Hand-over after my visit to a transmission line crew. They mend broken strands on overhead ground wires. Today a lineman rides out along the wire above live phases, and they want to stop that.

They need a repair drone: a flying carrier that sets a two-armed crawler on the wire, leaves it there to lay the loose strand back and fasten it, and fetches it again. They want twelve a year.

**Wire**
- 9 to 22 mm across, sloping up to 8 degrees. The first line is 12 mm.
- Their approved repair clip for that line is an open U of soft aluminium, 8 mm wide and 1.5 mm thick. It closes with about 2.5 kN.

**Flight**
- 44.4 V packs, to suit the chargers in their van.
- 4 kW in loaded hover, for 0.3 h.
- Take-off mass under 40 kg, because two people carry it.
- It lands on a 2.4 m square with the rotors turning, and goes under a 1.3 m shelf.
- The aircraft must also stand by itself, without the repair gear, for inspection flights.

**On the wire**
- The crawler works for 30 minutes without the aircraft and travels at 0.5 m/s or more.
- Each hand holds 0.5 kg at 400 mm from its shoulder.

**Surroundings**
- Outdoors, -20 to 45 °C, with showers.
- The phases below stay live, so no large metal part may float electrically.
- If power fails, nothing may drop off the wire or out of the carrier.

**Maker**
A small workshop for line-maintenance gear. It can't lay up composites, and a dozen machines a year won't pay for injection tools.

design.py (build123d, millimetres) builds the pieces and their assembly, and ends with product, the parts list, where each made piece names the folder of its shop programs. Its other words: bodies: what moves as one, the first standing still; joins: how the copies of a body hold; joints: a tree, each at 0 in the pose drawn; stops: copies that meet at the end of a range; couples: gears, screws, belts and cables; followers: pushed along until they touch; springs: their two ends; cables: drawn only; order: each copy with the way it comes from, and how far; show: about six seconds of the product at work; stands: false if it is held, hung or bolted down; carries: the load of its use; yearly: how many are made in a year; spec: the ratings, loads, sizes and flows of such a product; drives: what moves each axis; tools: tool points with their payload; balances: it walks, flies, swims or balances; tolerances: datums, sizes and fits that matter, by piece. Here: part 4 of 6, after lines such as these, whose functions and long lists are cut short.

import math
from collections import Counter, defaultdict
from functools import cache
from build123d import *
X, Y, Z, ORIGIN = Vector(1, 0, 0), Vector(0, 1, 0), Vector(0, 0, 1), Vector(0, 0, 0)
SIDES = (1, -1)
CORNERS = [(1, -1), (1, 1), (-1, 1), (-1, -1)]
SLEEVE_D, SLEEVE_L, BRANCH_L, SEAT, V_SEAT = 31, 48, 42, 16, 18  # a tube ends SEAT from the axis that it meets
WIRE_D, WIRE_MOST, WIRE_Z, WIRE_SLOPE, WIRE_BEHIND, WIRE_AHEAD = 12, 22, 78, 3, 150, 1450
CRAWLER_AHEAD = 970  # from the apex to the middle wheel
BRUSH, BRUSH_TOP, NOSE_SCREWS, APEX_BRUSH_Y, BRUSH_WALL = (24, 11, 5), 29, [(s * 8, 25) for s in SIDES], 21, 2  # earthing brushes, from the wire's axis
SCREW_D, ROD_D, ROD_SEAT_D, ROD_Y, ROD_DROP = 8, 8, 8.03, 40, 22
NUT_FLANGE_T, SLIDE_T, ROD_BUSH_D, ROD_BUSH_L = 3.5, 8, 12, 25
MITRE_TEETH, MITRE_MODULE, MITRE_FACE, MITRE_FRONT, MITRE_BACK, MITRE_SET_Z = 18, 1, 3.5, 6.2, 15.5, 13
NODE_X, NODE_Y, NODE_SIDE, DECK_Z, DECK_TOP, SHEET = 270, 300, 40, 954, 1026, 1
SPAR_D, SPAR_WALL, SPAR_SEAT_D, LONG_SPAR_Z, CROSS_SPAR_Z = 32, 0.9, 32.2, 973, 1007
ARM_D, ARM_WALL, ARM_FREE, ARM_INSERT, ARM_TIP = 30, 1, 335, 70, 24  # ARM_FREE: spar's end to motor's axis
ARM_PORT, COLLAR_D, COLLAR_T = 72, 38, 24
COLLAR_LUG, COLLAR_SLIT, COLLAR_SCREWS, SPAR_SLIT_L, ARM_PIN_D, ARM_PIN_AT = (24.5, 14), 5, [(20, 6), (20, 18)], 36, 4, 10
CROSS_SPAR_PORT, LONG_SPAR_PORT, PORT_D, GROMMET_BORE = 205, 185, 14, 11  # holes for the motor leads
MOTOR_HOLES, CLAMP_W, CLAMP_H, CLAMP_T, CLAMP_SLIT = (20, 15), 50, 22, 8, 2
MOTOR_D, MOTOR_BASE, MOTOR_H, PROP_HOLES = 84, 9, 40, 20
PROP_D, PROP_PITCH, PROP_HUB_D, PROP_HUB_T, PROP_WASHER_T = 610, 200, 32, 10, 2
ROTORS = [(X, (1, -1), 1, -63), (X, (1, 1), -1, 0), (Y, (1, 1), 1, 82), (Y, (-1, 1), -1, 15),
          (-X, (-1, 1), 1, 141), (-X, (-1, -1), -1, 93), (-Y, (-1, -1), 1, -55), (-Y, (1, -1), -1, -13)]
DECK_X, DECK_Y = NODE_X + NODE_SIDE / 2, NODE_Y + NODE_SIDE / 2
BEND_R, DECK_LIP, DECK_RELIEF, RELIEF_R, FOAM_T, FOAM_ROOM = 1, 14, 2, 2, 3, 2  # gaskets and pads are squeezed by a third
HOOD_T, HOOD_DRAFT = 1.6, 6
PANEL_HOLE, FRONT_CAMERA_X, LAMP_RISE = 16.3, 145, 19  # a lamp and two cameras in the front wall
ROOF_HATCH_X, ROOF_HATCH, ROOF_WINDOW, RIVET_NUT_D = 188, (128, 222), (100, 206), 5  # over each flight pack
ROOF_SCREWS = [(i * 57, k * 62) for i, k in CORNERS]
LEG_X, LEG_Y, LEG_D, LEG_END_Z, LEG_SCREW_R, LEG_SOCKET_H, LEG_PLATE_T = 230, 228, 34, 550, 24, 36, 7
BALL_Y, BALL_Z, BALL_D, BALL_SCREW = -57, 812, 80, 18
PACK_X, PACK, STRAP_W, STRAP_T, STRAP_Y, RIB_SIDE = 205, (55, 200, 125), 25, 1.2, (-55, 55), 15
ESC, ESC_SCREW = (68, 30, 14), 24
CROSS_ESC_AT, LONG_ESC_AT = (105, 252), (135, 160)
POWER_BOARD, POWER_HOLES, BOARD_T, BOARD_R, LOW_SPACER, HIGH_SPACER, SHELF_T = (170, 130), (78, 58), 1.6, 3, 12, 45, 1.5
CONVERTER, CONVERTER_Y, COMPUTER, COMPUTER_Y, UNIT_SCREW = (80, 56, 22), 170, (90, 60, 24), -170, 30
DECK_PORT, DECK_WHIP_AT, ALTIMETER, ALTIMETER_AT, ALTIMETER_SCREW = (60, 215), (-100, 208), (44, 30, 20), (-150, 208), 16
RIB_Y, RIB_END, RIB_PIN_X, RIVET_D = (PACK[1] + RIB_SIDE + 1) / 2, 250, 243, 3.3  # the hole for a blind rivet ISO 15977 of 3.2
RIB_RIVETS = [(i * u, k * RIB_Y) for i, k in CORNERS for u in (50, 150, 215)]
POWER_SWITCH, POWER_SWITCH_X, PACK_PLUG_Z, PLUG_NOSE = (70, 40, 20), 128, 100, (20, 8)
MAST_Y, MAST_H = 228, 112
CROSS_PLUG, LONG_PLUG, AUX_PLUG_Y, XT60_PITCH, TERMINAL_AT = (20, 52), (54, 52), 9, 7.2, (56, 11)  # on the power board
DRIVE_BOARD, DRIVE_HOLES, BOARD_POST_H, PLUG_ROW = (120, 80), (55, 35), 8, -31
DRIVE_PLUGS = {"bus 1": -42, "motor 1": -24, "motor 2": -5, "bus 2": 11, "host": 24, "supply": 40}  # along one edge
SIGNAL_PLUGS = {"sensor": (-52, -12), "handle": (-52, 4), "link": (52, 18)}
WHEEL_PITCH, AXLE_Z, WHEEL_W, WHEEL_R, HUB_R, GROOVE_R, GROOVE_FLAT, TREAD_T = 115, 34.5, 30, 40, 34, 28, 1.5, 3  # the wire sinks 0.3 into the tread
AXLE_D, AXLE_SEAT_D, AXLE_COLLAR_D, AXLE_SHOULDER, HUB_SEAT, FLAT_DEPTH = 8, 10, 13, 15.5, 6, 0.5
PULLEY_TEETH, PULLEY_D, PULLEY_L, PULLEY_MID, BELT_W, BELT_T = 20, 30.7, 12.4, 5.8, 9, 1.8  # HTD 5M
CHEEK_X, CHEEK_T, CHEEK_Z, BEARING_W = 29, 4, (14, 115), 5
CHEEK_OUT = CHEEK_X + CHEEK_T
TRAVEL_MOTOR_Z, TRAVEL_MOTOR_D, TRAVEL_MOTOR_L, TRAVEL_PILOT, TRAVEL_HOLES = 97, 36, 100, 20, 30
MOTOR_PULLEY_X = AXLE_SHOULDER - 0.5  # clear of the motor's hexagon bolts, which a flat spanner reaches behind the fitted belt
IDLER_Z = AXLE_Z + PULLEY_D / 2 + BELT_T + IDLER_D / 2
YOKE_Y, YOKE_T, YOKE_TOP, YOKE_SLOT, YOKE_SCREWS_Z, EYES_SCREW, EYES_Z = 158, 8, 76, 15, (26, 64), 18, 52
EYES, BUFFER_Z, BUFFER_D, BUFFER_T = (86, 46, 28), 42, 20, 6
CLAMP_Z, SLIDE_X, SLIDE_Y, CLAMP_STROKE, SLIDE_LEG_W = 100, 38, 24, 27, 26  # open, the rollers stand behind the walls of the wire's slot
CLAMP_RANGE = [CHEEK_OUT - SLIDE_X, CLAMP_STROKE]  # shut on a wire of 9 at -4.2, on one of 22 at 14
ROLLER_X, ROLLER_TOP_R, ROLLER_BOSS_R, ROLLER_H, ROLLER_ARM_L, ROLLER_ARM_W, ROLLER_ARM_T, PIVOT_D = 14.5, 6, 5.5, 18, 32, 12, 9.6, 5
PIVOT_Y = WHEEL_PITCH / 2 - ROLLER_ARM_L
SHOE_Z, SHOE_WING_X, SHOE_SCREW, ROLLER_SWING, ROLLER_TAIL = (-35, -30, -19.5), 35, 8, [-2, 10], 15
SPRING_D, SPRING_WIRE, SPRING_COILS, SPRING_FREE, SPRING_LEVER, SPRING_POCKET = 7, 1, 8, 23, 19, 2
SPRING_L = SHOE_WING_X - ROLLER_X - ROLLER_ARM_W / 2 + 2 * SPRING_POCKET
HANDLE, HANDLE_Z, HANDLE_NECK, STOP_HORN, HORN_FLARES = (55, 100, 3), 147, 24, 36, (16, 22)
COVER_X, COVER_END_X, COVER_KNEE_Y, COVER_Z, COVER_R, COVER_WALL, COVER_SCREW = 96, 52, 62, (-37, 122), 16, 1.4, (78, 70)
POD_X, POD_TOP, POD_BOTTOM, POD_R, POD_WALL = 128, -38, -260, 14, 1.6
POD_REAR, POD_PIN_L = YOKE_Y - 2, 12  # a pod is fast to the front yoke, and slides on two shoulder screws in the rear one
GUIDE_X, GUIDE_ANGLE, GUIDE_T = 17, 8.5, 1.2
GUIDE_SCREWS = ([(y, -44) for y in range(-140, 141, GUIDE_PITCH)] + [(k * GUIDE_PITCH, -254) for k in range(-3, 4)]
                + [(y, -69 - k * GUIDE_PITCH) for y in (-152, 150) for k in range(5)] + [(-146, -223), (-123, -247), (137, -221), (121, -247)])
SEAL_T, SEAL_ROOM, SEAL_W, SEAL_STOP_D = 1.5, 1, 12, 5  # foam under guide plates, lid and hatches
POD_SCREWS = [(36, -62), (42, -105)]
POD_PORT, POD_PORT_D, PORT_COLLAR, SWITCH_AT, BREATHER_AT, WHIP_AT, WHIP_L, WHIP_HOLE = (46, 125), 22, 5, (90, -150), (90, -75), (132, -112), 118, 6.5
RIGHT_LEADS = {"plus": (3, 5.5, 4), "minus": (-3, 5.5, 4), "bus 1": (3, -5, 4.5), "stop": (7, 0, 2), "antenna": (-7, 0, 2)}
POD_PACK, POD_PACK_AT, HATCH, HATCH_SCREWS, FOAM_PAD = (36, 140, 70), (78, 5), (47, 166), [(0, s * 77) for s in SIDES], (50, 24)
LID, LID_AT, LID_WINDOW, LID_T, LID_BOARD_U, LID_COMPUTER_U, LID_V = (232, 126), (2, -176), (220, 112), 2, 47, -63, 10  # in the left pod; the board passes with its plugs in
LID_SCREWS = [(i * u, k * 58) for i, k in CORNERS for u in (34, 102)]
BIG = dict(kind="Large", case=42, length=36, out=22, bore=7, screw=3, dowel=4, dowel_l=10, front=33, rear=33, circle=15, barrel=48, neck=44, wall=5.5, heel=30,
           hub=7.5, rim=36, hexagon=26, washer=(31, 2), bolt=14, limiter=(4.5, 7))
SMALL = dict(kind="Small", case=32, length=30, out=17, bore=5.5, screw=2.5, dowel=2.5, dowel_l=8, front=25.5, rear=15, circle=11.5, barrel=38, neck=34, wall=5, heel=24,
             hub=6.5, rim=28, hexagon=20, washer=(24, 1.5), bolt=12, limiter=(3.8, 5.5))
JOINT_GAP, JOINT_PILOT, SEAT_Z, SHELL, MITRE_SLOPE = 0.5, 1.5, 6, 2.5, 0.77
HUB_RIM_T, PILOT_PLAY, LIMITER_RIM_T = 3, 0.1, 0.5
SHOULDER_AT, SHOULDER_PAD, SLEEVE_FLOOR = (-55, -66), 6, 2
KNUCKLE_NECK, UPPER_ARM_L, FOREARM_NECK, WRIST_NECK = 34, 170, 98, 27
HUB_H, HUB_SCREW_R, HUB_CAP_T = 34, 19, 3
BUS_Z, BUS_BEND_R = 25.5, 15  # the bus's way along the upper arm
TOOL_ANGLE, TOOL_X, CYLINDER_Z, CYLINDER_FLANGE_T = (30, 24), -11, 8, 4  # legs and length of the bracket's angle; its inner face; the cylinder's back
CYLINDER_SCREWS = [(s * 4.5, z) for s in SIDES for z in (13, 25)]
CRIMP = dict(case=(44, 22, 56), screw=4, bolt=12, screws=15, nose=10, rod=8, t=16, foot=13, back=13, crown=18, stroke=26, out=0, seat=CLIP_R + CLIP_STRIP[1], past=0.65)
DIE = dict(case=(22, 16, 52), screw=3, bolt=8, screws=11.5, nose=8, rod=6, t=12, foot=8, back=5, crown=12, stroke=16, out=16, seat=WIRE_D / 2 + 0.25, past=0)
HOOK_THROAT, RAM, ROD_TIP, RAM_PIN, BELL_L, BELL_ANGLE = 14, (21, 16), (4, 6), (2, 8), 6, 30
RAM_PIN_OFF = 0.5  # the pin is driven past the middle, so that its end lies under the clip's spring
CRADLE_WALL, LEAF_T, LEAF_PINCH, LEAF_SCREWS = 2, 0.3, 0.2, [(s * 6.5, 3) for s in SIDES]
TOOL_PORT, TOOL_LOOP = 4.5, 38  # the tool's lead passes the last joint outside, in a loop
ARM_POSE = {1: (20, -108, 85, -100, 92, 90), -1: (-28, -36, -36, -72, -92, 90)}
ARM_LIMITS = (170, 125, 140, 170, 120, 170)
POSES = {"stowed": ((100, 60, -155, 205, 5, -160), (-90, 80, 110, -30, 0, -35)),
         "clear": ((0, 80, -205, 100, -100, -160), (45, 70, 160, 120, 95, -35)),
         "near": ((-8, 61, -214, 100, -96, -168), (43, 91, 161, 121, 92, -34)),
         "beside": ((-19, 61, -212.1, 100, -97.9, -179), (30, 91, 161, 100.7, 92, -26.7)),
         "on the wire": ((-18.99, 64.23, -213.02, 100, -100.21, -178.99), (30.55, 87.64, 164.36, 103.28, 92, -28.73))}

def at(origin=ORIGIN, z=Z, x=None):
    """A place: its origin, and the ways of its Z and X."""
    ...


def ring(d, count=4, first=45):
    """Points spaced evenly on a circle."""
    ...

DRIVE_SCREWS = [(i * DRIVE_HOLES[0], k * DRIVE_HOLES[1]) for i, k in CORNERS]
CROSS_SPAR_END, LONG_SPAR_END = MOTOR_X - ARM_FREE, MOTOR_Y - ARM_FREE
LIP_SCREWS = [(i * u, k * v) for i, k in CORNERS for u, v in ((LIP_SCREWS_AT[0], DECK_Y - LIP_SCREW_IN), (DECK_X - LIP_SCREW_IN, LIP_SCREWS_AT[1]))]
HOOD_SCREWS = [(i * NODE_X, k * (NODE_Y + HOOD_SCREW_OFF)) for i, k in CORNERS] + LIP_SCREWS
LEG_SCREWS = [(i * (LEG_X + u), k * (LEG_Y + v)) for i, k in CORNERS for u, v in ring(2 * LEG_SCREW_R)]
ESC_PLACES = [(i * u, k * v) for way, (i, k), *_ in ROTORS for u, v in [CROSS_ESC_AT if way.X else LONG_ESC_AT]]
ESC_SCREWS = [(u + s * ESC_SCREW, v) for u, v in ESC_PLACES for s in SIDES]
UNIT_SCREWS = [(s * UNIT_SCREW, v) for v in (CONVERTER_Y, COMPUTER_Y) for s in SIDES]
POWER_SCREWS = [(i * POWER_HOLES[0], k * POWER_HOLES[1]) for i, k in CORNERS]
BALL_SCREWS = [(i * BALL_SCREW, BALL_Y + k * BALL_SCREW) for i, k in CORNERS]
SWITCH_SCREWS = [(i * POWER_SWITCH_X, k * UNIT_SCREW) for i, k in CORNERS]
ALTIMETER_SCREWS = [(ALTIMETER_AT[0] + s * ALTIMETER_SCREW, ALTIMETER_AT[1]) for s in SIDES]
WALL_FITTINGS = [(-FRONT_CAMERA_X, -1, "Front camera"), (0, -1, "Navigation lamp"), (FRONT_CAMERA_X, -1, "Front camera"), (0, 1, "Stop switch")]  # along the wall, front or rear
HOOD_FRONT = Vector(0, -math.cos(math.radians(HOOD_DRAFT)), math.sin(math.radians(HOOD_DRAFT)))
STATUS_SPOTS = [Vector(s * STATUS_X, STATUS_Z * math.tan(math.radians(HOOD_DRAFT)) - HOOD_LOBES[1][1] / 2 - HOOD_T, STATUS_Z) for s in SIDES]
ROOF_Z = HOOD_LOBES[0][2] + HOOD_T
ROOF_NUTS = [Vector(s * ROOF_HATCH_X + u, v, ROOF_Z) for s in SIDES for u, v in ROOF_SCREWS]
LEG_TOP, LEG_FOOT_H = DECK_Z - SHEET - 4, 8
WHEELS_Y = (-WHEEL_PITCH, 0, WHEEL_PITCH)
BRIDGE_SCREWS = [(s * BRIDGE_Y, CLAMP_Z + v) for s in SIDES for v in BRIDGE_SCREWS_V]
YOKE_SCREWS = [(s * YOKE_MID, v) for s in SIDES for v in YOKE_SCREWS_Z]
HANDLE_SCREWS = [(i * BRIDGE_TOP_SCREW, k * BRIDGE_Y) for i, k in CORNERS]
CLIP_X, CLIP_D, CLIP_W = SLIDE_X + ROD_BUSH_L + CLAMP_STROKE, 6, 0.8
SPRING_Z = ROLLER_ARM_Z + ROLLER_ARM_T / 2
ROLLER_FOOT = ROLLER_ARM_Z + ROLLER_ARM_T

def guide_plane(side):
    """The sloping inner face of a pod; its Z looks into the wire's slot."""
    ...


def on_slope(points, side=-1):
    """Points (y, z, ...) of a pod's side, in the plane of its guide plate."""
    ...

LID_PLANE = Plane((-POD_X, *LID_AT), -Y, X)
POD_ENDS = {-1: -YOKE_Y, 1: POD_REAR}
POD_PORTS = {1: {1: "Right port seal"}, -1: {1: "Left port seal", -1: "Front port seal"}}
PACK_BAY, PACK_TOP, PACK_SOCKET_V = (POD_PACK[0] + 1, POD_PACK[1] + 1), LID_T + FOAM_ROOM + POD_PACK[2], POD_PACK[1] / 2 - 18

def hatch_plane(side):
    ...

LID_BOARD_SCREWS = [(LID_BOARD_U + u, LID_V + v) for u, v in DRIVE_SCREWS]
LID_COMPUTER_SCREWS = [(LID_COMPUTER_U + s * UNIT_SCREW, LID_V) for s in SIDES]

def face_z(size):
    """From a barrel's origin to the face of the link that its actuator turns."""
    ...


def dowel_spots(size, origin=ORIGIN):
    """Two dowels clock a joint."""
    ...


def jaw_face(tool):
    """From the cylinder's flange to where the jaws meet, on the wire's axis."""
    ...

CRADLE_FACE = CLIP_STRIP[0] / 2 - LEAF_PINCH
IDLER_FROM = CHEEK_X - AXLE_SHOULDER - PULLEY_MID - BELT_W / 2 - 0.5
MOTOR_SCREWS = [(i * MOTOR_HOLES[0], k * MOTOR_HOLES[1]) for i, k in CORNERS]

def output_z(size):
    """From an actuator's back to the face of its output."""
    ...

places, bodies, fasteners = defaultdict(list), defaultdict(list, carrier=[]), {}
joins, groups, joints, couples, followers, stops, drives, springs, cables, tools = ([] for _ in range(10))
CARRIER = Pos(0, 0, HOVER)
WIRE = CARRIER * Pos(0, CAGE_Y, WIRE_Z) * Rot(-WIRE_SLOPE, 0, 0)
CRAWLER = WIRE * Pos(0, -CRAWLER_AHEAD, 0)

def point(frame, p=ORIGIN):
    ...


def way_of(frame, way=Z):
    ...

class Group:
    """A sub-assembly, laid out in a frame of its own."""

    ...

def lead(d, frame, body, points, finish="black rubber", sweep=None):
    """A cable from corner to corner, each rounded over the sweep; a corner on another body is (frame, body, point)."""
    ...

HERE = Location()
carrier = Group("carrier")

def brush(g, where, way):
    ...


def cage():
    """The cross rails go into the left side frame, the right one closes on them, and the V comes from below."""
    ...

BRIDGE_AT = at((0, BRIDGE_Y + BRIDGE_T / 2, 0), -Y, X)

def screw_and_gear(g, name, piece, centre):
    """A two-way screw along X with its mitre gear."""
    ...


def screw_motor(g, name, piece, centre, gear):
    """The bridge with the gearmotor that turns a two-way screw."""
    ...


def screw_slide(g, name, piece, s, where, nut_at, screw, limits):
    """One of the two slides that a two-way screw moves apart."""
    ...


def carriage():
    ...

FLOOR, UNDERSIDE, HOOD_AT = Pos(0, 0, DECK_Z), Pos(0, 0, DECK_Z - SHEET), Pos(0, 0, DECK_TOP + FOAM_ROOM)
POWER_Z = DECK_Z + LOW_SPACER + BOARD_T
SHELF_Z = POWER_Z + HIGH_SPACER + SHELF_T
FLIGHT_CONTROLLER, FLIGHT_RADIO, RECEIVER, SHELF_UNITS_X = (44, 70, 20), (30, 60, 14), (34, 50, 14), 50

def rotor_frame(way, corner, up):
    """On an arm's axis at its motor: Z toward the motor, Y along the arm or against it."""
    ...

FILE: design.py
def deck():
    g = Group("deck")
    tray = g.put("Deck tray", UNDERSIDE)
    g.step([g.place("Clinch nut", at((u, v, DECK_TOP - SHEET), -Z), press=[tray]) for u, v in LIP_SCREWS], -Z, 10)
    for u, k, piece in WALL_FITTINGS:
        g.through_wall(piece, "Panel nut", UNDERSIDE * at((u, k * DECK_Y, LAMP_RISE), Y * k, X), SHEET)
    brackets, hangers = {}, {}
    for k in SIDES:
        rib = g.put("Deck rib", FLOOR * Pos(0, k * RIB_Y, RIB_SIDE / 2), Z, 90, glue=[tray])
        g.step([g.place("Blind rivet", UNDERSIDE * at((u, v, 0), -Z), crimp=[tray, rib]) for u, v in RIB_RIVETS if v * k > 0], -Z, 10)
        for i in SIDES:
            hangers[i, k] = g.place("Rib hanger", FLOOR * at((i * NODE_X, k * RIB_Y, 0), Z, X * i), glue=[rib])
            g.step([hangers[i, k]], path=[[0, 0, RIB_SIDE + 1], [-i * DECK_LIP, 0, 0], [0, 0, 90]])
            g.pin((i * RIB_PIN_X, k * RIB_Y, DECK_Z + RIB_SIDE / 2), Y * -k, rib)
    for i, k in CORNERS:
        leg, spot = g.part(f"leg {len(places['Leg']) + 1}"), Pos(i * LEG_X, k * LEG_Y)
        socket = leg.put("Leg socket", spot * UNDERSIDE * Rot(180, 0, 0))
        leg.inserts("M4", spot * UNDERSIDE, ring(2 * LEG_SCREW_R), socket)
        shank = leg.put("Leg", spot * Pos(0, 0, LEG_END_Z + LEG_FOOT_H), -Z, glue=[socket])
        leg.put("Leg foot", spot * Pos(0, 0, LEG_END_Z + LEG_FOOT_H), -Z, glue=[shank])
        g.add(leg, -Z)
        brackets[i, k] = g.place("Leg bracket", spot * FLOOR * Rot(0, 0, 90 - 90 * i))
        g.step([brackets[i, k]], path=[[-i * DECK_LIP, 0, 0], [0, 0, 90]])
    g.screws("Cap", 4, 16, FLOOR, LEG_SCREWS, LEG_PLATE_T)
    g.put("Ball camera", UNDERSIDE * Pos(0, BALL_Y), -Z)
    g.screws("Button", 3, 6, FLOOR, BALL_SCREWS)
    g.through_wall("Cable gland", "Gland nut", UNDERSIDE * at((*DECK_PORT, 0), -Z), SHEET)
    g.through_wall("Whip antenna", "Antenna nut", UNDERSIDE * at((*DECK_WHIP_AT, 0), -Z), SHEET)
    g.put("Altimeter", UNDERSIDE * at((*ALTIMETER_AT, 0), -Z, X), -Z)  # looks down behind the lifted crawler
    g.screws("Button", 3, 6, FLOOR, ALTIMETER_SCREWS)
    g.step([g.place("Power switch", FLOOR * at(X * i * POWER_SWITCH_X, Z, Y)) for i in SIDES], Z, 90)
    g.step([g.place("Speed controller", FLOOR * Pos(u, v)) for u, v in ESC_PLACES], Z, 90)
    g.put("Converter", FLOOR * Pos(0, CONVERTER_Y), Z, 90)
    g.put("Vision computer", FLOOR * Pos(0, COMPUTER_Y), Z, 90)
    g.step([g.place("Low spacer", FLOOR * Pos(u, v)) for u, v in POWER_SCREWS], Z, 90)
    g.screws("Button", 3, 6, UNDERSIDE, ESC_SCREWS + UNIT_SCREWS + SWITCH_SCREWS, way=-Z)
    g.put("Power board", FLOOR * Pos(0, 0, LOW_SPACER), Z, 90)
    g.step([g.place("High spacer", Pos(u, v, POWER_Z)) for u, v in POWER_SCREWS], Z, 90)
    g.screws("Button", 3, 6, UNDERSIDE, POWER_SCREWS, way=-Z)
    shelf = g.put("Avionics shelf", Pos(0, 0, SHELF_Z - SHELF_T))
    g.screws("Button", 3, 6, HERE, POWER_SCREWS, SHELF_Z)
    for piece, x in (("Flight controller", 0), ("Satellite receiver", SHELF_UNITS_X), ("Flight radio", -SHELF_UNITS_X)):
        g.put(piece, Pos(x, 0, SHELF_Z), glue=[shelf])  # on foam tape
    for i in SIDES:
        mast = g.put("Antenna mast", FLOOR * Pos(0, i * MAST_Y), Z, 90, glue=[tray])
        g.put("Satellite antenna", FLOOR * Pos(0, i * MAST_Y, MAST_H), glue=[mast])
        battery = g.put("Flight pack", FLOOR * at(X * i * PACK_X, Z, X * i), Z, 90)
        g.put("Pack plug", FLOOR * at((i * (PACK_X - PACK[0] / 2), 0, PACK_PLUG_Z), X * -i, Z), X * -i, 12, press=[battery])
        for v in STRAP_Y:
            g.step([g.place("Pack strap", FLOOR * Pos(i * PACK_X, v), tie=[battery, tray])], in_place="threaded")

    nodes = {(i, k): g.put("Corner node", FLOOR * Pos(i * NODE_X, k * NODE_Y), Z, 90) for i, k in CORNERS}
    spars = {}
    for s in SIDES:
        spars["X", s] = g.put("Cross spar", at((-s * CROSS_SPAR_END, s * NODE_Y, CROSS_SPAR_Z), X * s, Z), X, 2 * CROSS_SPAR_END, glue=[nodes[i, s] for i in SIDES])
        spars["Y", s] = g.put("Long spar", at((s * NODE_X, s * LONG_SPAR_END, LONG_SPAR_Z), Y * -s, Z), Y, 2 * LONG_SPAR_END, glue=[held[s, k] for held in (nodes, brackets, hangers) for k in SIDES])
    g.put("Hood gasket", Pos(0, 0, DECK_TOP), Z, 80, glue=[tray])
    g.step([g.place("Hood spacer", Pos(u, v, DECK_TOP)) for u, v in HOOD_SCREWS], Z, 10)  # captive in the gasket's holes; they set its squeeze
    for n, (way, corner, up, angle) in enumerate(ROTORS, 1):
        mouth, host = rotor_frame(way, corner, up)[0] - way * ARM_FREE, spars["X", corner[1]] if way.X else spars["Y", corner[0]]
        port, out = spar_port(way, corner)
        g.put("Spar grommet", at(port, way, -out), -out, 10, glue=[host])
        collar = at(mouth - way * COLLAR_T, way, -Z)
        g.put("Arm collar", collar, way, clamp=[host])
        g.add(rotor_arm(n, way, corner, up, angle, host), way, ARM_INSERT + 10)
        g.put("Arm pin", Pos(mouth - way * (ARM_INSERT - ARM_PIN_AT)), Z, 40, press=[host])
        across = collar * at(ORIGIN, -Y, X)
        g.screws("Cap", 4, 35, across, COLLAR_SCREWS, COLLAR_LUG[1])
        g.step([g.place("Lock nut M4", across * at((u, v, -COLLAR_LUG[1]), -Z, Y)) for u, v in COLLAR_SCREWS], way_of(across, -Z), 10)
    carrier.add(g, Z, 450)
    carrier.screws("Cap", 5, 80, HERE, [(i * NODE_X, k * NODE_Y) for i, k in CORNERS], DECK_TOP)
    g = Group("hood")
    hood = g.put("Hood", HOOD_AT)
    g.step([g.place("Status lamp", HOOD_AT * at(spot, HOOD_FRONT), glue=[hood]) for spot in STATUS_SPOTS], HOOD_FRONT, 20)
    g.step([g.place("Rivet nut", HOOD_AT * Pos(spot), crimp=[hood]) for spot in ROOF_NUTS], Z, 12)
    carrier.add(g, Z, 100)
    carrier.screws("Button", 3, 8, HERE, HOOD_SCREWS, DECK_TOP + FOAM_ROOM + HOOD_T, lock="nylon patch")
    for i in SIDES:
        roof = HOOD_AT * Pos(i * ROOF_HATCH_X, 0, ROOF_Z)
        carrier.put("Roof gasket", roof * Pos(0, 0, (FOAM_ROOM - FOAM_T) / 2), Z, 20, glue=[hood])
        carrier.put("Roof hatch", roof * Pos(0, 0, FOAM_ROOM), Z, 20)
        carrier.step([carrier.place("Thumb screw", roof * Pos(u, v, FOAM_ROOM + BOARD_T)) for u, v in ROOF_SCREWS], Z, 12)


def spar_port(way, corner):
    """Where a motor's lead meets the axis of its spar, and the way that it comes in."""
    i, k = corner
    return (Vector(i * CROSS_SPAR_PORT, k * NODE_Y, CROSS_SPAR_Z), Y * k) if way.X else (Vector(i * NODE_X, k * LONG_SPAR_PORT, LONG_SPAR_Z), X * i)


def bell_at(way, corner, up, angle):
    return at(rotor_frame(way, corner, up)[0] + Z * up * CLAMP_H, Z * up, X.rotate(Axis.Z, angle))


def rotor_arm(n, way, corner, up, angle, host):
    g, (spot, axis) = Group(f"rotor arm {n}"), rotor_frame(way, corner, up)
    arm = g.put("Rotor arm", at(spot - way * (ARM_FREE + ARM_INSERT), way, Z * up), clamp=[host])
    port = at(spot - way * ARM_PORT, way, Z * up)
    guard = g.put("Lead guard", port, way, 120, glue=[arm])
    g.put("Arm grommet", port, Z * up, 10, glue=[guard])
    g.step([g.place("Motor clamp", axis * at((0, k * MOTOR_HOLES[1] - CLAMP_T / 2, 0), Y, X), clamp=[arm]) for k in SIDES], way, 60)
    g.put("Arm plug", at(spot + way * ARM_TIP, -way), way, glue=[arm])
    motor = [g.place("Rotor motor stator", axis * Pos(0, 0, CLAMP_H)), g.place("Rotor motor bell", bell_at(way, corner, up, angle), f"rotor {n}")]
    g.step(motor, Z * up)
    g.screws("Cap", 4, 50, axis, MOTOR_SCREWS, -CLAMP_H, -Z)
    g.joint(f"rotor {n}", "hinge", "carrier", axis * Pos(0, 0, CLAMP_H + MOTOR_H))
    drives.append({"joint": f"rotor {n}", "by": motor, "rated": 1.6, "peak": 2.6, "speed": 31200})
    return g


def propellers():
    for n, (way, corner, up, angle) in enumerate(ROTORS, 1):
        hub, body = bell_at(way, corner, up, angle) * Pos(0, 0, MOTOR_H), f"rotor {n}"
        carrier.put("Propeller CCW" if up > 0 else "Propeller CW", hub * at(Z * PROP_HUB_T / 2, Z * up, X), Z * up, 20, body)
        carrier.put("Propeller washer", hub * Pos(0, 0, PROP_HUB_T), Z * up, 20, body)
        carrier.screws("Cap", 3, 18, hub, [(s * PROP_HOLES / 2, 0) for s in SIDES], PROP_HUB_T + PROP_WASHER_T, body=body)


def pulley_on(g, piece, where):
    pulley = g.put(piece, where, way_of(where), 30)
    g.screws("Set", 3, 10, where * at(Z * PULLEY_MID, X), [(0, 0)], AXLE_D / 2 - FLAT_DEPTH + 10)
    return pulley


WHEELS = ("front wheel", "middle wheel", "rear wheel")
# Belt, its side, its way, and the wheel with whose flanged pulley it goes in; the follower and its driver
BELTS = [("Motor belt", 1, Z, "front wheel", "travel motor", "front wheel"), ("Wheel belt", -1, Y, "front wheel", "middle wheel", "front wheel"),
         ("Wheel belt", 1, -Y, "rear wheel", "rear wheel", "middle wheel")]
TRAVEL_MOTOR_AT = at((CHEEK_OUT, -WHEEL_PITCH, TRAVEL_MOTOR_Z), -X, Z)
BUFFER_GAP = SLEEVE_D / 2 + (YOKE_Y + YOKE_T + BUFFER_T) * math.cos(math.radians(WIRE_SLOPE)) + (BUFFER_Z + BUFFER_D * 0.42) * math.sin(math.radians(WIRE_SLOPE))
TRAVEL_RANGE = [-250, round(CRAWLER_AHEAD - BUFFER_GAP / math.cos(math.radians(WIRE_SLOPE)), 1)]


def chassis(g, wire, apex):
    """Wheels, belts and the clamp's screw go between the cheeks; the slides come on from the sides. The left cheek comes off to change a belt."""
    cheeks, sides, rings, centre = {}, {}, defaultdict(list), Pos(0, 0, CLAMP_Z)
    for s in SIDES:
        sides[s] = g.part("right cheek" if s > 0 else "left cheek")
        cheeks[s] = sides[s].put("Cheek", at(X * s * CHEEK_X, X * s, Y * s))
        for y, z, body in [(y, AXLE_Z, wheel) for y, wheel in zip(WHEELS_Y, WHEELS)] + [(0, CLAMP_Z, "clamp screw")]:
            rings[body].append(sides[s].bearing("F688", at((s * (CHEEK_X - 1), y, z), X * s), cheeks[s], body))
        idler, seat = f"{'rear' if s > 0 else 'front'} idler", at((s * CHEEK_X, s * WHEEL_PITCH / 2, IDLER_Z), X * -s)
        sides[s].step([sides[s].place("Idler stud", seat), sides[s].place("Idler roller", seat * Pos(0, 0, IDLER_FROM), idler)], X * -s, 15)
        sides[s].put("Lock nut M4", seat * at(-Z * CHEEK_T, -Z), X * s, 10)
        g.joint(idler, "hinge", "crawler", seat * Pos(0, 0, IDLER_FROM))
    motor = [sides[1].place("Travel motor", TRAVEL_MOTOR_AT), sides[1].place("Travel motor shaft", TRAVEL_MOTOR_AT, "travel motor")]
    sides[1].step(motor, X)
    sides[1].screws("Hexagon", 3, 10, TRAVEL_MOTOR_AT, ring(TRAVEL_HOLES), CHEEK_T)
    motor_pulley = sides[1].put("Plain pulley", at((MOTOR_PULLEY_X, -WHEEL_PITCH, TRAVEL_MOTOR_Z), X, Z), -X, 30, "travel motor")
    sides[1].screws("Set", 3, 10, Pos(0, 0, TRAVEL_MOTOR_Z), [(MOTOR_PULLEY_X + PULLEY_MID, -WHEEL_PITCH)], AXLE_D / 2 - FLAT_DEPTH + 10, body="travel motor")
    g.joint("travel motor", "hinge", "crawler", TRAVEL_MOTOR_AT, -Z)
    g.add(sides[-1])

    pulleys, belts, treads = {("travel motor", 1): motor_pulley}, {}, []
    for y, wheel in zip(WHEELS_Y, WHEELS):
        unit, where = g.part(wheel, wheel), at((0, y, AXLE_Z), X, Z)
        hub = unit.put("Wheel hub", where)
        treads.append(unit.put("Wheel tread", where, overmould=[hub]))
        unit.put("Axle", where, -X, press=[hub, *rings[wheel]])
        for s in SIDES:
            seat = at((s * AXLE_SHOULDER, y, AXLE_Z), X * s, Z)
            pulleys[wheel, s] = unit.put("Shaft spacer", seat, X * s) if y > 0 > s else pulley_on(unit, "Pulley" if y else "Plain pulley", seat)
        for piece, s, way, first, follows, _ in BELTS:
            if first == wheel:
                belts[follows] = unit.place(piece, at((s * (AXLE_SHOULDER + PULLEY_MID), y, AXLE_Z), X, way), "crawler")
                unit.step([belts[follows]], in_place="threaded")
        g.joint(wheel, "hinge", "crawler", where)
        g.add(unit, X)
    unit, screw, gear = screw_and_gear(g, "clamp", "Clamp screw", centre)
    unit.put("Shaft spacer", centre * at(-X * MITRE_BACK, -X), -X, 80)
    joins.extend([inner, screw, "press"] for inner in rings["clamp screw"])
    g.add(unit, X, 80)
    unit, _ = screw_motor(g, "clamp", "Clamp bridge", centre, gear)
    g.add(unit, Y, 60)
    g.put("Clamp bridge", centre * Rot(0, 0, 180) * BRIDGE_AT, X)
    for k in SIDES:
        unit, where = g.part("rear yoke" if k > 0 else "front yoke"), at(Y * k * (YOKE_Y + YOKE_T), Y * -k, X * k)
        yoke = unit.put("Yoke", where)
        if k > 0:
            buffer = unit.put("Rubber pad", where * Pos(0, BUFFER_Z), Y, glue=[yoke])
            brush(unit, where * at(ORIGIN, -Z, -X), Y)
        else:
            unit.put("Die pusher", where * at(ORIGIN, -Z, -X), -Y)
            unit.screws("Tapping", 2.9, 9.5, where, NOSE_SCREWS, BRUSH_WALL)
            unit.put("Stereo camera", where * at((0, EYES_Z, 0), -Z, X), -Y)
            unit.screws("Cap", 3, 10, where, [(s * EYES_SCREW, EYES_Z) for s in SIDES], YOKE_T - 3.2)
        g.add(unit, Y * k)
    g.add(sides[1], X, 70)
    for s in SIDES:
        face = at(X * s * CHEEK_OUT, X * s, Y * s)
        g.screws("Countersunk", 3, 10, face, BRIDGE_SCREWS)
        g.screws("Button", 3, 10, face, YOKE_SCREWS)

    for _, s, _, _, follows, drive in BELTS:
        couples.append({"follows": follows, "drive": drive, "between": [pulleys[follows, s], pulleys[drive, s]], "belt": belts[follows]})
    g.joint("travel", "slide", "carrier", HERE, Y, "crawler", range=TRAVEL_RANGE, lifts_off=True, after=pose("stowed"))  # before it enters the cage, the arms fold down under the handle
    couples.append({"follows": "front wheel", "drive": "travel", "friction": True, "between": [treads[0], wire]})
    stops.append({"joint": "travel", "at": TRAVEL_RANGE[1], "between": [buffer, apex]})  # an overrun with the lift up; for a pick-up the handle docks on the grab
    drives.append({"joint": "travel", "by": motor, "rated": 53, "peak": 105, "speed": 1000, "brake": True})  # 1.6 N m at 320 rpm on a radius of 30

    rods = [g.put("Clamp rod", at((0, k * ROD_Y, CLAMP_Z - ROD_DROP), X), X, 130, glue=[cheeks[1]]) for k in SIDES]
    for s in SIDES:
        where = centre * at(X * s * SLIDE_X, X * s, Y * s)
        unit, plate, bushes = screw_slide(g, "clamp", "Clamp slide", s, where, at(Z * SLIDE_T, -Z, X), screw, CLAMP_RANGE)
        clamp_shoe(unit, s, wire)
        g.add(unit, X * s, 90)
        clips = [g.put("Rod clip", at((s * CLIP_X, k * ROD_Y, CLAMP_Z - ROD_DROP), X * s, Z), -Z, 15, snap=[rod]) for k, rod in zip(SIDES, rods)]
        stops.extend([{"joint": unit.body, "at": CLAMP_STROKE, "between": [bushes[s < 0], clips[0]]}, {"joint": unit.body, "at": CLAMP_RANGE[0], "between": [plate, cheeks[s]]}])
    g.put("Handle", Pos(0, 0, HANDLE_Z))
    g.screws("Cap", 3, 10, HERE, HANDLE_SCREWS, HANDLE_Z + HANDLE[2])


def clamp_shoe(slide, s, wire):
    """The shoe under a clamp slide. The wire holds its two rollers off their stops, and each presses it up with 13 N."""
    where = Rot(0, 0, 90 - 90 * s) * Pos(0, SLIDE_Y)
    shoe = slide.put("Clamp shoe", where, -Z)
    slide.screws("Cap", 3, 20, where, [(SLIDE_X + SLIDE_T / 2, k * SHOE_SCREW) for k in SIDES], SHOE_Z[0] + 3.2, -Z)
    for k in SIDES:
        n = len(places["Roller arm"]) + 1
        swing, pivot = f"roller arm {n}", where * Pos(ROLLER_X, k * PIVOT_Y)
        arm = slide.put("Roller arm", pivot * at(Z * SPRING_Z, Z * -k, Y * k), Z, 30, swing)
        slide.put("Pivot screw", pivot * Pos(0, 0, SHOE_Z[1]), Z, 25)
        seats = [pivot * at((ROLLER_ARM_W / 2 - SPRING_POCKET + u, k * SPRING_LEVER, SPRING_Z), X) for u in (0, SPRING_L)]
        spring = slide.put("Roller spring", seats[0], Z, 20)
        springs.append({"copy": spring, "from": [swing, point(CRAWLER * seats[0])], "to": [slide.body, point(CRAWLER * seats[1])]})
        axis = pivot * Pos(0, k * ROLLER_ARM_L)
        roller = slide.put("Clamp roller", axis, Z, 30, f"roller {n}")
        slide.put("Roller screw", axis * Pos(0, 0, ROLLER_FOOT), Z, 30, swing)
        slide.joint(swing, "hinge", slide.body, pivot * Pos(0, 0, SPRING_Z), Z * -k, range=ROLLER_SWING)
        slide.joint(f"roller {n}", "hinge", swing, axis * Pos(0, 0, -ROLLER_H / 2))
        stops.extend({"joint": swing, "at": end, "between": [arm, shoe]} for end in ROLLER_SWING)
        followers.append({"joint": swing, "between": [roller, wire], "toward": -1})


LID_INSIDE = LID_PLANE.offset(LID_T).location
POD_BOARD, POD_COMPUTER = LID_INSIDE * Pos(LID_BOARD_U, LID_V, LOW_SPACER), LID_INSIDE * Pos(LID_COMPUTER_U, LID_V)
PACK_SWITCH, PACK_SWITCH_AT = (30, 50, 14), hatch_plane(-1).from_local_coords((0, -20, PACK_TOP + POD_WALL))


def pack_bay(g, s, shell):
    floor, hatch = hatch_plane(s).location, g.part("hatch")
    inside = floor * Pos(0, 0, LID_T)
    g.inserts("M3", inside, HATCH_SCREWS, shell, -Z)
    g.through_wall("Pack socket", "Panel nut", floor * at((0, PACK_SOCKET_V, PACK_TOP), -Z), POD_WALL, PACK_TOP + 20)
    g.put("Hatch gasket", inside * Pos(0, 0, SEAL_ROOM - SEAL_T), -Z, 10, glue=[shell])
    g.put("Crawler pack", inside * Pos(0, 0, FOAM_ROOM), -Z, 90)
    plate = hatch.put("Pack hatch", floor)
    hatch.step([hatch.place("Foam pad", inside * at(Y * k * POD_PACK[1] / 4, Z, Y), glue=[plate]) for k in SIDES], Z, 10)
    g.add(hatch, -Z, 20)
    g.screws("Countersunk", 3, 8, floor, HATCH_SCREWS, way=-Z, lock="nylon patch")


def electronics(g, shell):
    """Goes in once both pods are on: the leads are drawn out through the window and plugged in there."""
    outside, lid = LID_PLANE.location, g.part("lid")
    g.inserts("M3", LID_INSIDE, LID_SCREWS, shell, -Z)
    g.put("Lid gasket", LID_INSIDE * Pos(0, 0, SEAL_ROOM - SEAL_T), -X, 10, glue=[shell])
    lid.put("Pod lid", outside)
    lid.step([lid.place("Crawler computer", POD_COMPUTER)] + [lid.place("Low spacer", LID_INSIDE * Pos(u, v)) for u, v in LID_BOARD_SCREWS], X, 30)
    lid.screws("Button", 3, 6, outside, LID_BOARD_SCREWS + LID_COMPUTER_SCREWS, way=-Z)
    lid.put("Drive board", POD_BOARD, X, 30)
    lid.screws("Button", 3, 6, POD_BOARD, DRIVE_SCREWS, BOARD_T)
    g.add(lid, -X, 50)
    g.screws("Button", 3, 8, outside, LID_SCREWS, way=-Z, lock="nylon patch")


def shoulder_at(s):
    return at((s * (POD_X + 0.5), *SHOULDER_AT), X * s, Z)


SHOULDER_GRIP = SHOULDER_PAD + 0.5 + LIMITER_RIM_T


def pods(g):
    """Each pod is fitted out on the bench, with its arm's first actuator and its leads, and slides in between the yokes."""
    firsts, shells = {}, {}
    for s in SIDES:
        side, spots = "right" if s > 0 else "left", {k: [(-k * s * u, v) for u, v in POD_SCREWS] for k in SIDES}
        unit, ends = g.part(f"{side} pod"), {k: at(Y * end, Y * k, X * -k) for k, end in POD_ENDS.items()}
        shell = shells[s] = unit.put(f"{side.title()} pod", HERE)
        for k in SIDES:
            unit.inserts("M4", ends[k], spots[k], shell)
        unit.step([unit.place("Shoulder limiter", shoulder_at(s) * at((u, v, -SHOULDER_GRIP), -Z), press=[shell]) for u, v in ring(BIG["rear"])], X * -s, 10)
        unit.put("Shoulder sleeve", shoulder_at(s) * Rot(0, 0, 45), X * s)
        firsts[s] = actuator(unit, side, 1, BIG, shoulder_at(s) * Pos(0, 0, SLEEVE_FLOOR), 45, Z)
        unit.screws("Cap", 3, 16, shoulder_at(s), ring(BIG["rear"]), -SHOULDER_GRIP, -Z)
        unit.through_wall("Breather", "Panel nut", at((s * BREATHER_AT[0], POD_REAR, BREATHER_AT[1]), Y), POD_WALL)
        if s > 0:
            unit.through_wall("Whip antenna", "Antenna nut", at((POD_X, *WHIP_AT), X), POD_WALL)
            unit.through_wall("Stop switch", "Panel nut", at((SWITCH_AT[0], POD_REAR, SWITCH_AT[1]), Y), POD_WALL)
        else:
            unit.put("Pack switch", Pos(PACK_SWITCH_AT), X, 70, glue=[shell])
        pack_bay(unit, s, shell)
        for k, seal in POD_PORTS[s].items():
            unit.put(seal, Pos(s * POD_PORT[0], k * POD_PORT[1], POD_TOP), Z, 10, glue=[shell])
        face = guide_plane(s)
        lying = lambda z, t: face.location * (Pos(0, 0, z) if s < 0 else at(Z * (z + t), -Z, -X))
        unit.put("Guide gasket", lying(-SEAL_ROOM, SEAL_T), face.z_dir, glue=[shell])
        unit.put("Guide plate", lying(0, GUIDE_T), face.z_dir)
        unit.screws("Tapping", 2.2, 6.5, face.location, on_slope(GUIDE_SCREWS, s), GUIDE_T)
        g.add(unit, X * s, 60)
        g.screws("Button", 4, 16, ends[-1], spots[-1], YOKE_T)
        g.step([g.place("Pod screw", ends[1] * Pos(u, v)) for u, v in spots[1]], Y, 25)
    electronics(g, shells[-1])
    for s, side in zip(SIDES, ("Right", "Left")):
        g.put(f"{side} cover", Rot(0, 0, 90 - 90 * s), X * s, 150)
        g.screws("Cap", 3, 8, at(X * s * (CHEEK_OUT + 4), X * s, Y * s), [(k * COVER_SCREW[0], COVER_SCREW[1]) for k in SIDES])
    return firsts


ARM_LINKS = ("shoulder", "upper arm", "elbow", "forearm", "wrist", "hand")
RAISED_FIRST = {"right elbow": {"after": {"right shoulder": 80}}}  # the forearm clears the pod
ARM_AXES = ("shoulder roll", "shoulder", "elbow", "forearm roll", "wrist", "tool roll")


def pose(name):
    return {f"{side} {axis}": angle for side, angles in zip(("right", "left"), POSES[name]) for axis, angle in zip(ARM_AXES, angles)}


def link(side, n):
    return f"{side} {ARM_LINKS[n - 1]}" if n else "crawler"


def actuator(g, side, n, size, back, clock, way, inverted=False):
    """Puts in an arm's nth actuator, and gives the place of the face that it turns. Inverted, its case moves and its output stands."""
    angle, limit = ARM_POSE[1 if side == "right" else -1][n - 1], ARM_LIMITS[n - 1]
    kind, name = size["kind"], f"{side} {ARM_AXES[n - 1]}"
    turned_to = back * Rot(0, 0, -angle - 180 if inverted else angle)
    case, output = (link(side, n), link(side, n - 1)) if inverted else (link(side, n - 1), link(side, n))
    parts = [g.place(f"{kind} actuator case", back * Rot(0, 0, clock), case), g.place(f"{kind} actuator output", turned_to, output)]
    g.step(parts, way_of(back, way), 80)
    face = turned_to * Pos(0, 0, output_z(size) - JOINT_PILOT)
    g.joint(name, "hinge", link(side, n - 1), face, Z, link(side, n), range=[-limit - angle, limit - angle], **RAISED_FIRST.get(name, {}))
    rated, peak, speed = (5, 11, 120) if size is BIG else (1.8, 3.3, 180)
    drives.append({"joint": name, "by": parts, "rated": rated, "peak": peak, "speed": speed, "brake": True})
    return face


def fill_housing(g, side, n, size, where, inverted=False):
    """The actuator, its screws and the cap of a housing."""
    body = link(side, n if inverted else n - 1)
    face = actuator(g, side, n, size, where * Pos(0, 0, SEAT_Z), 0, -Z, inverted)
    g.screws("Cap", size["screw"], 8, where, ring(size["front"]), face_z(size) - JOINT_GAP - size["screw"], body=body)
    g.put("Knuckle cap" if size is BIG else "Wrist cap" if n < len(ARM_AXES) else "Tool cap", where, way_of(where, -Z), 45, body)
    g.screws("Cap", 3, 10, where, [(0, s * size["rear"] / 2) for s in SIDES], SEAT_Z - 4, -Z, body)
    return face


def pinned_flange(g, piece, where, size, t, body):
    """A flange, t thick, lies with its back on the anvil while both dowels are pressed in flush; so no press force passes through an actuator's bearing."""
    unit = g.part(f"{piece.lower()} {len(places[piece]) + 1}", body)
    flange = unit.put(piece, where)
    pins = [unit.place(f"{size['kind']} dowel", where * Pos(spot), press=[flange]) for spot in dowel_spots(size, Z * (t - size["dowel_l"]))]
    unit.step(pins, way_of(where, -Z), 12)
    return unit, flange


def fitted_link(g, piece, where, feet, size, body, pinned=True):
    """A link with a hub bonded in each foot and, in a housing, a limiter for each screw of the actuator's case."""
    unit = g.part(f"{body} link", body)
    shell = unit.put(piece, where)
    for foot in feet:
        if pinned:
            flange, hub = pinned_flange(unit, f"{size['kind']} hub", foot, size, size["hub"], body)
            unit.add(flange, way_of(foot, -Z), 12)
        else:
            hub = unit.put(f"{size['kind']} hub", foot, way_of(foot, -Z), 12)
        joins.append([hub, shell, "glue"])
        unit.put(f"{size['kind']} liner", foot * Pos(0, 0, JOINT_PILOT), way_of(foot, -Z), 14, glue=[hub])
    if len(feet) == 1:
        top = face_z(size) - JOINT_GAP - size["screw"]
        unit.step([unit.place(f"{size['kind']} limiter", where * Pos(u, v, top), press=[shell]) for u, v in ring(size["front"])], way_of(where), 10)
    return unit


def bolt_foot(g, foot, size, body, neck=0, longer=0):
    """The washer and the screws of a link's foot; in a housing the washer comes through the barrel and along the neck."""
    moves = [(Z, neck - size["hub"]), (-X, size["barrel"])] if neck else [(Z, HUB_H)]
    g.step([g.place(f"{size['kind']} hub washer", foot * Pos(0, 0, size["hub"]), body)], path=[way_of(g.frame * foot, way * run) for way, run in moves])
    g.screws("Cap", size["screw"], size["bolt"] + longer, foot, ring(size["circle"]), size["hub"] + size["washer"][1], body=body)


def bolt_on(g, piece, face, neck, size, body):
    """Bolts a housing to an actuator's face, and gives the place of its barrel."""
    barrel = face * at(Z * neck, X, Z)
    g.add(fitted_link(g, piece, barrel, [face], size, body), way_of(face), 12)
    bolt_foot(g, face, size, body, neck)
    return barrel


def hollow_shaft(face, size, case, output):
    """A cable's way through an actuator, from the socket in its back."""
    return [(CRAWLER * face, case, Z * (JOINT_PILOT - output_z(size))), (CRAWLER * face, output, Z * (size["hub"] + 8))]

def arm(g, s, face):
    """Its bus is a bundle of loose cores, which twist freely in the hollow shafts; their contacts are threaded through and then latched in their plugs."""
    side = "right" if s > 0 else "left"
    through = lambda n, at_face: hollow_shaft(at_face, BIG if n < 3 else SMALL, link(side, n - 1), link(side, n))
    to_socket, thick = [(0, 0, -4), (0, 0, SEAT_Z)], RIGHT_LEADS["bus 1"][2]
    shoulder = bolt_on(g, "Knuckle", face, KNUCKLE_NECK, BIG, link(side, 1))
    lead(thick, CRAWLER * shoulder, link(side, 1), through(1, face) + to_socket)
    upper = fill_housing(g, side, 2, BIG, shoulder)
    far_end = upper * Pos(UPPER_ARM_L, 0)
    g.add(fitted_link(g, "Upper arm", upper, [upper, far_end], BIG, link(side, 2)), way_of(upper), 12)
    bolt_foot(g, upper, BIG, link(side, 2))

    unit = g.part(f"{side} elbow", link(side, 3))
    elbow = far_end * Pos(0, 0, -face_z(BIG)) * Rot(0, 0, ARM_POSE[s][2] + 180)
    foot, inward = elbow * at(-X * KNUCKLE_NECK, -X, Z), elbow * at(-X * KNUCKLE_NECK, X, Z)
    unit.add(fitted_link(unit, "Knuckle", elbow, [inward], BIG, link(side, 3), pinned=False))
    unit.put("Roll sleeve", foot * Rot(0, 0, 45), way_of(foot))
    face = actuator(unit, side, 4, SMALL, foot * Pos(0, 0, SLEEVE_FLOOR), 45, Z)
    bolt_foot(unit, inward, BIG, link(side, 3), KNUCKLE_NECK, longer=4)
    fill_housing(unit, side, 3, BIG, elbow, inverted=True)
    arch = [(0, 0, BUS_Z - 2 * BUS_BEND_R), (0, 0, BUS_Z), (UPPER_ARM_L, 0, BUS_Z), (UPPER_ARM_L, 0, BUS_Z - 2 * BUS_BEND_R)]
    lead(thick, CRAWLER * upper, link(side, 2), [through(2, upper)[0], *arch, (CRAWLER * elbow, link(side, 3), Z * SEAT_Z)], sweep=BUS_BEND_R)
    lead(4, CRAWLER * elbow, link(side, 3), to_socket[::-1] + [(-KNUCKLE_NECK / 2, 0, 0), (-KNUCKLE_NECK - SLEEVE_FLOOR, 0, 0)])
    for n, piece, neck in ((4, "Forearm", FOREARM_NECK), (5, "Wrist", WRIST_NECK)):
        barrel = bolt_on(unit, piece, face, neck, SMALL, link(side, n))
        lead(3.5, CRAWLER * barrel, link(side, n), through(n, face) + to_socket)
        face = fill_housing(unit, side, n + 1, SMALL, barrel)
    tool = CRIMP if s > 0 else DIE
    hand(unit, side, face, tool)
    loop = [(CRAWLER * face, link(side, 6), (0, -v, CYLINDER_Z + 16)) for v in (TOOL_LOOP, tool["case"][1] / 2)]
    lead(3, CRAWLER * barrel, link(side, 5), [Z * SEAT_Z, *[(u, 0, -SMALL["heel"] - 12) for u in (0, TOOL_LOOP)], *loop], sweep=12)
    g.add(unit, way_of(upper, -Z), 12)
    bolt_foot(g, far_end, BIG, link(side, 2))
    for x in (0, UPPER_ARM_L):
        g.put("Hub cap", upper * Pos(x, 0, HUB_H), way_of(upper), 20, link(side, 2))
        g.screws("Tapping", 2.2, 6.5, upper, [(x, k * HUB_SCREW_R) for k in SIDES], HUB_H + 1.5, body=link(side, 2))


# A roller screw of lead 1 behind 0.7 N m closes the clip; the die's lead screw locks itself against the strand
TOOL_DRIVES = {"Crimp": {"rated": 3500, "peak": 5000, "speed": 2}, "Die": {"rated": 250, "peak": 400, "speed": 4}}


def hand(g, side, where, tool):
    """The left hand lays the strand back, the right one crimps the clip."""
    body, finger, (kind, name) = link(side, 6), f"{side} jaw", ("crimp jaw", "Crimp") if tool is CRIMP else ("die", "Die")
    bracket, _ = pinned_flange(g, "Tool bracket", where, SMALL, SMALL["wall"], body)
    g.add(bracket, way_of(where), 20)
    g.screws("Cap", 2.5, 10, where, ring(SMALL["circle"]), SMALL["wall"], body=body)

    unit, flange, flat, along = g.part("tool", body), where * Pos(0, 0, CYLINDER_Z + tool["case"][2]), at(ORIGIN, X, Y), way_of(where, X)
    shoulder = flange * Pos(0, 0, jaw_face(tool) - RAM[1] - tool["stroke"] + tool["out"])
    fixed = unit.put(f"Fixed {kind}", flange * flat)
    moving = unit.put(f"Moving {kind}", shoulder * flat, along, 20, finger)
    cylinder = [unit.place(f"{name} cylinder case", flange), unit.place(f"{name} cylinder rod", shoulder, finger)]
    unit.step(cylinder, way_of(where, -Z), 50)
    unit.screws("Cap", tool["screw"], tool["bolt"], flange, [(0, k * tool["screws"]) for k in SIDES], -CYLINDER_FLANGE_T, -Z)
    unit.put("Jaw pin", shoulder * at((-RAM_PIN_OFF, 0, ROD_TIP[1] / 2), X), along, 15, finger, press=[moving, cylinder[1]])
    if tool is CRIMP:
        unit.put("Repair clip", shoulder * flat * Pos(0, RAM[1] + tool["past"]), along, 15, finger)
        unit.put("Clip spring", shoulder * flat * Pos(0, 0, CRADLE_FACE), along, 15, finger)
        unit.screws("Cap", 2.5, 8, shoulder * flat, LEAF_SCREWS, CRADLE_FACE + LEAF_T, body=finger)
    g.add(unit, along, 30)
    g.screws("Cap", 3, 10, where * flat, CYLINDER_SCREWS, TOOL_X - SMALL["wall"], -Z, body)

    g.joint(finger, "slide", body, shoulder, range=[-tool["out"], tool["stroke"] - tool["out"]])
    stops.append({"joint": finger, "at": tool["stroke"] - tool["out"], "between": [moving, fixed]})
    drives.append({"joint": finger, "by": cylinder, **TOOL_DRIVES[name]})
    tools.append({"on": fixed, "at": point(CRAWLER * flange, (0, -RAM[0] / 2, jaw_face(tool))), "payload_kg": 0.5})


APEX = cage()
carriage()
deck()
propellers()
GROUND_WIRE = carrier.put("Ground wire", CARRIER.inverse() * WIRE, -Z, 100, rests=[APEX])  # it is the apex that rests on the wire
crawler = Group("crawler", CRAWLER, "crawler")
chassis(crawler, GROUND_WIRE, APEX)
for hand_side, first_face in pods(crawler).items():
    arm(crawler, hand_side, first_face)
carrier.add(crawler, way_of(WIRE, -Y), WIRE_AHEAD - CRAWLER_AHEAD + 250)


# Cables

POLES = ((1, "red rubber"), (-1, "black rubber"))


def deck_wiring():
    wire = lambda d, points, *finish: lead(d, CARRIER, "carrier", points, *finish)
    low, unit, shelf, lid = DECK_Z + 7, DECK_Z + 14, SHELF_Z + 8, SHELF_Z + FLIGHT_CONTROLLER[2]
    top, plug_z = DECK_Z + POWER_SWITCH[2], DECK_Z + PACK_PLUG_Z
    for i in SIDES:
        x, wall = i * POWER_SWITCH_X, i * (POWER_SWITCH_X - POWER_SWITCH[1] / 2)
        for pole, colour in POLES:
            y = pole * TERMINAL_AT[1]
            wire(8, [(i * (PACK_X - PACK[0] / 2 - 14), y, plug_z), (x + i * 6, y, plug_z), (x + i * 6, y, top)], colour)
            wire(8, [(wall + i * 8, y, top), (wall + i * 8, y, top + 30), (i * TERMINAL_AT[0], y, top + 30), (i * TERMINAL_AT[0], y, POWER_Z + 9)], colour)
        wire(2, [(x, -26, top), (x, -26, lid + 14), (i * 17, -12, lid + 14), (i * 17, -12, lid)], "white rubber")
    for way, (i, k), up, _ in ROTORS:
        (x, y), (u, v) = (CROSS_PLUG, CROSS_ESC_AT) if way.X else (LONG_PLUG, LONG_ESC_AT)
        inner, outer, high = u - ESC[0] / 2, u + ESC[0] / 2, POWER_Z + 34
        for pole, colour in POLES:
            e = pole * XT60_PITCH / 2
            beside = (i * (inner - 24) + e, k * (v - i * e))
            wire(3.5, [(i * x + e, k * y, POWER_Z), (i * x + e, k * y, high), (beside[0], k * (v - 22), high), (*beside, low), (i * inner, beside[1], low)], colour)
        start, drop = i * x / 4, (i * (inner - 14), k * (v + 11))
        wire(2, [(start, k * FLIGHT_CONTROLLER[1] / 2, shelf), (start, k * 75, shelf), (*drop, high), (*drop, low), (i * inner, drop[1], low)], "white rubber")
        spot, (mouth, out) = rotor_frame(way, (i, k), up)[0], spar_port(way, (i, k))
        wire(6, [(i * outer, k * v, low), (i * (outer + 26), k * v, low), mouth - out * (50 if way.X else 36), mouth + out * 8, spot - way * 130 + out * 8,
                 spot - way * (ARM_PORT + 9), spot - way * (ARM_PORT - 7.5) + Z * up * 28.5, spot - way * (MOTOR_D / 2 - 1.5) + Z * up * 28.5], "black rubber", 20)
    inlet, side, face = CONVERTER_Y - CONVERTER[1] / 2, CONVERTER[0] / 2, COMPUTER_Y + COMPUTER[1] / 2
    wire(4, [(0, AUX_PLUG_Y, POWER_Z), (0, AUX_PLUG_Y, POWER_Z + 30), (0, inlet - 16, POWER_Z + 30), (0, inlet - 16, unit), (0, inlet, unit)], "red rubber")
    wire(3, [(0, -AUX_PLUG_Y, POWER_Z), (0, -AUX_PLUG_Y, POWER_Z + 24), (0, -52, POWER_Z + 24), (0, -52, shelf), (0, -FLIGHT_CONTROLLER[1] / 2, shelf)])
    wire(3, [(-side, CONVERTER_Y - 10, unit), (-54, CONVERTER_Y - 10, unit), (-54, 150, lid + 14), (-10, 20, lid + 14), (-10, 20, lid)])
    wire(3, [(-side, CONVERTER_Y + 10, unit), (-64, CONVERTER_Y + 10, unit), (-64, CONVERTER_Y, lid + 24), (-64, COMPUTER_Y, lid + 24), (-64, COMPUTER_Y, unit), (-COMPUTER[0] / 2, COMPUTER_Y, unit)])
    wire(3, [(10, -20, lid), (10, -20, lid + 14), (0, COMPUTER_Y, lid + 14), (0, COMPUTER_Y, DECK_Z + COMPUTER[2] - 3)])
    wire(2, [(FLIGHT_CONTROLLER[0] / 2, 0, SHELF_Z + 6), (SHELF_UNITS_X - RECEIVER[0] / 2, 0, SHELF_Z + 6)])
    wire(2, [(-FLIGHT_CONTROLLER[0] / 2, 0, SHELF_Z + 6), (FLIGHT_RADIO[0] / 2 - SHELF_UNITS_X, 0, SHELF_Z + 6)])
    lamp_z = DECK_Z - SHEET + LAMP_RISE
    wire(2, [(0, 16 - DECK_Y, lamp_z), (0, -270, lamp_z), (-18, -250, lid + 14), (-6, -28, lid + 14), (-6, -28, lid)])
    for s, spot in zip(SIDES, STATUS_SPOTS):
        tail = [point(HOOD_AT, spot - HOOD_FRONT * run) for run in (12, 40)]
        wire(2, [*tail, (s * 17, -28, lid + 20), (s * 17, -28, lid)])
    for s in SIDES:
        wire(2, [(s * 3, DECK_Y - 26, lamp_z), (s * 3, 270, lamp_z), (s * 24, 250, lid), (s * POWER_SWITCH_X, 26, lid), (s * POWER_SWITCH_X, 26, top)], "red rubber")
        wire(2.5, [(22, s * MAST_Y, DECK_Z + MAST_H + 5), (SHELF_UNITS_X, s * MAST_Y, DECK_Z + MAST_H + 5), (SHELF_UNITS_X, s * 18, DECK_Z + MAST_H + 5), (SHELF_UNITS_X, s * 18, SHELF_Z + RECEIVER[2])])
        wire(2.5, [(s * FRONT_CAMERA_X, 14 - DECK_Y, lamp_z), (s * FRONT_CAMERA_X, -278, lamp_z), (s * 120, -250, shelf), (s * 41, COMPUTER_Y, shelf), (s * 41, COMPUTER_Y, DECK_Z + COMPUTER[2])])
    wire(2.5, [(*DECK_WHIP_AT, DECK_Z + 8), (*DECK_WHIP_AT, shelf), (-95, 15, shelf), (-SHELF_UNITS_X - FLIGHT_RADIO[0] / 2, 15, shelf)])
    wire(2.5, [(*ALTIMETER_AT, DECK_Z - SHEET), (*ALTIMETER_AT, shelf - 6), (-70, 110, shelf - 6), (-17, 60, lid + 14), (-17, 28, lid + 14), (-17, 28, lid)])
    wire(2.5, [(6, 28, lid), (6, 28, lid + 14), (side - 4, CONVERTER_Y - 10, lid + 14), (side - 4, CONVERTER_Y - 10, DECK_Z + CONVERTER[2])], "white rubber")  # CAN, into the plug of the cage's feed
    wire(2.5, [(-8, face, unit + 5), (-5, -96, unit + 5), (0, -80, low + 1), (0, BALL_Y, low + 1), (0, BALL_Y, DECK_Z - SHEET)])


def plug_on(frame, body, name, ahead):
    """A cable's last run into a plug of a drive board, from so far ahead of its edge."""
    edge = -DRIVE_BOARD[1] / 2
    if name in SIGNAL_PLUGS:
        u, v = SIGNAL_PLUGS[name]
        return [(frame, body, p) for p in ((u + v / 2 + 6, edge - ahead, BOARD_T + 16), (u, v, BOARD_T + 16), (u, v, BOARD_T + 2))]
    return [(frame, body, (DRIVE_PLUGS[name], edge - v, BOARD_T + 4)) for v in (ahead, -2)]
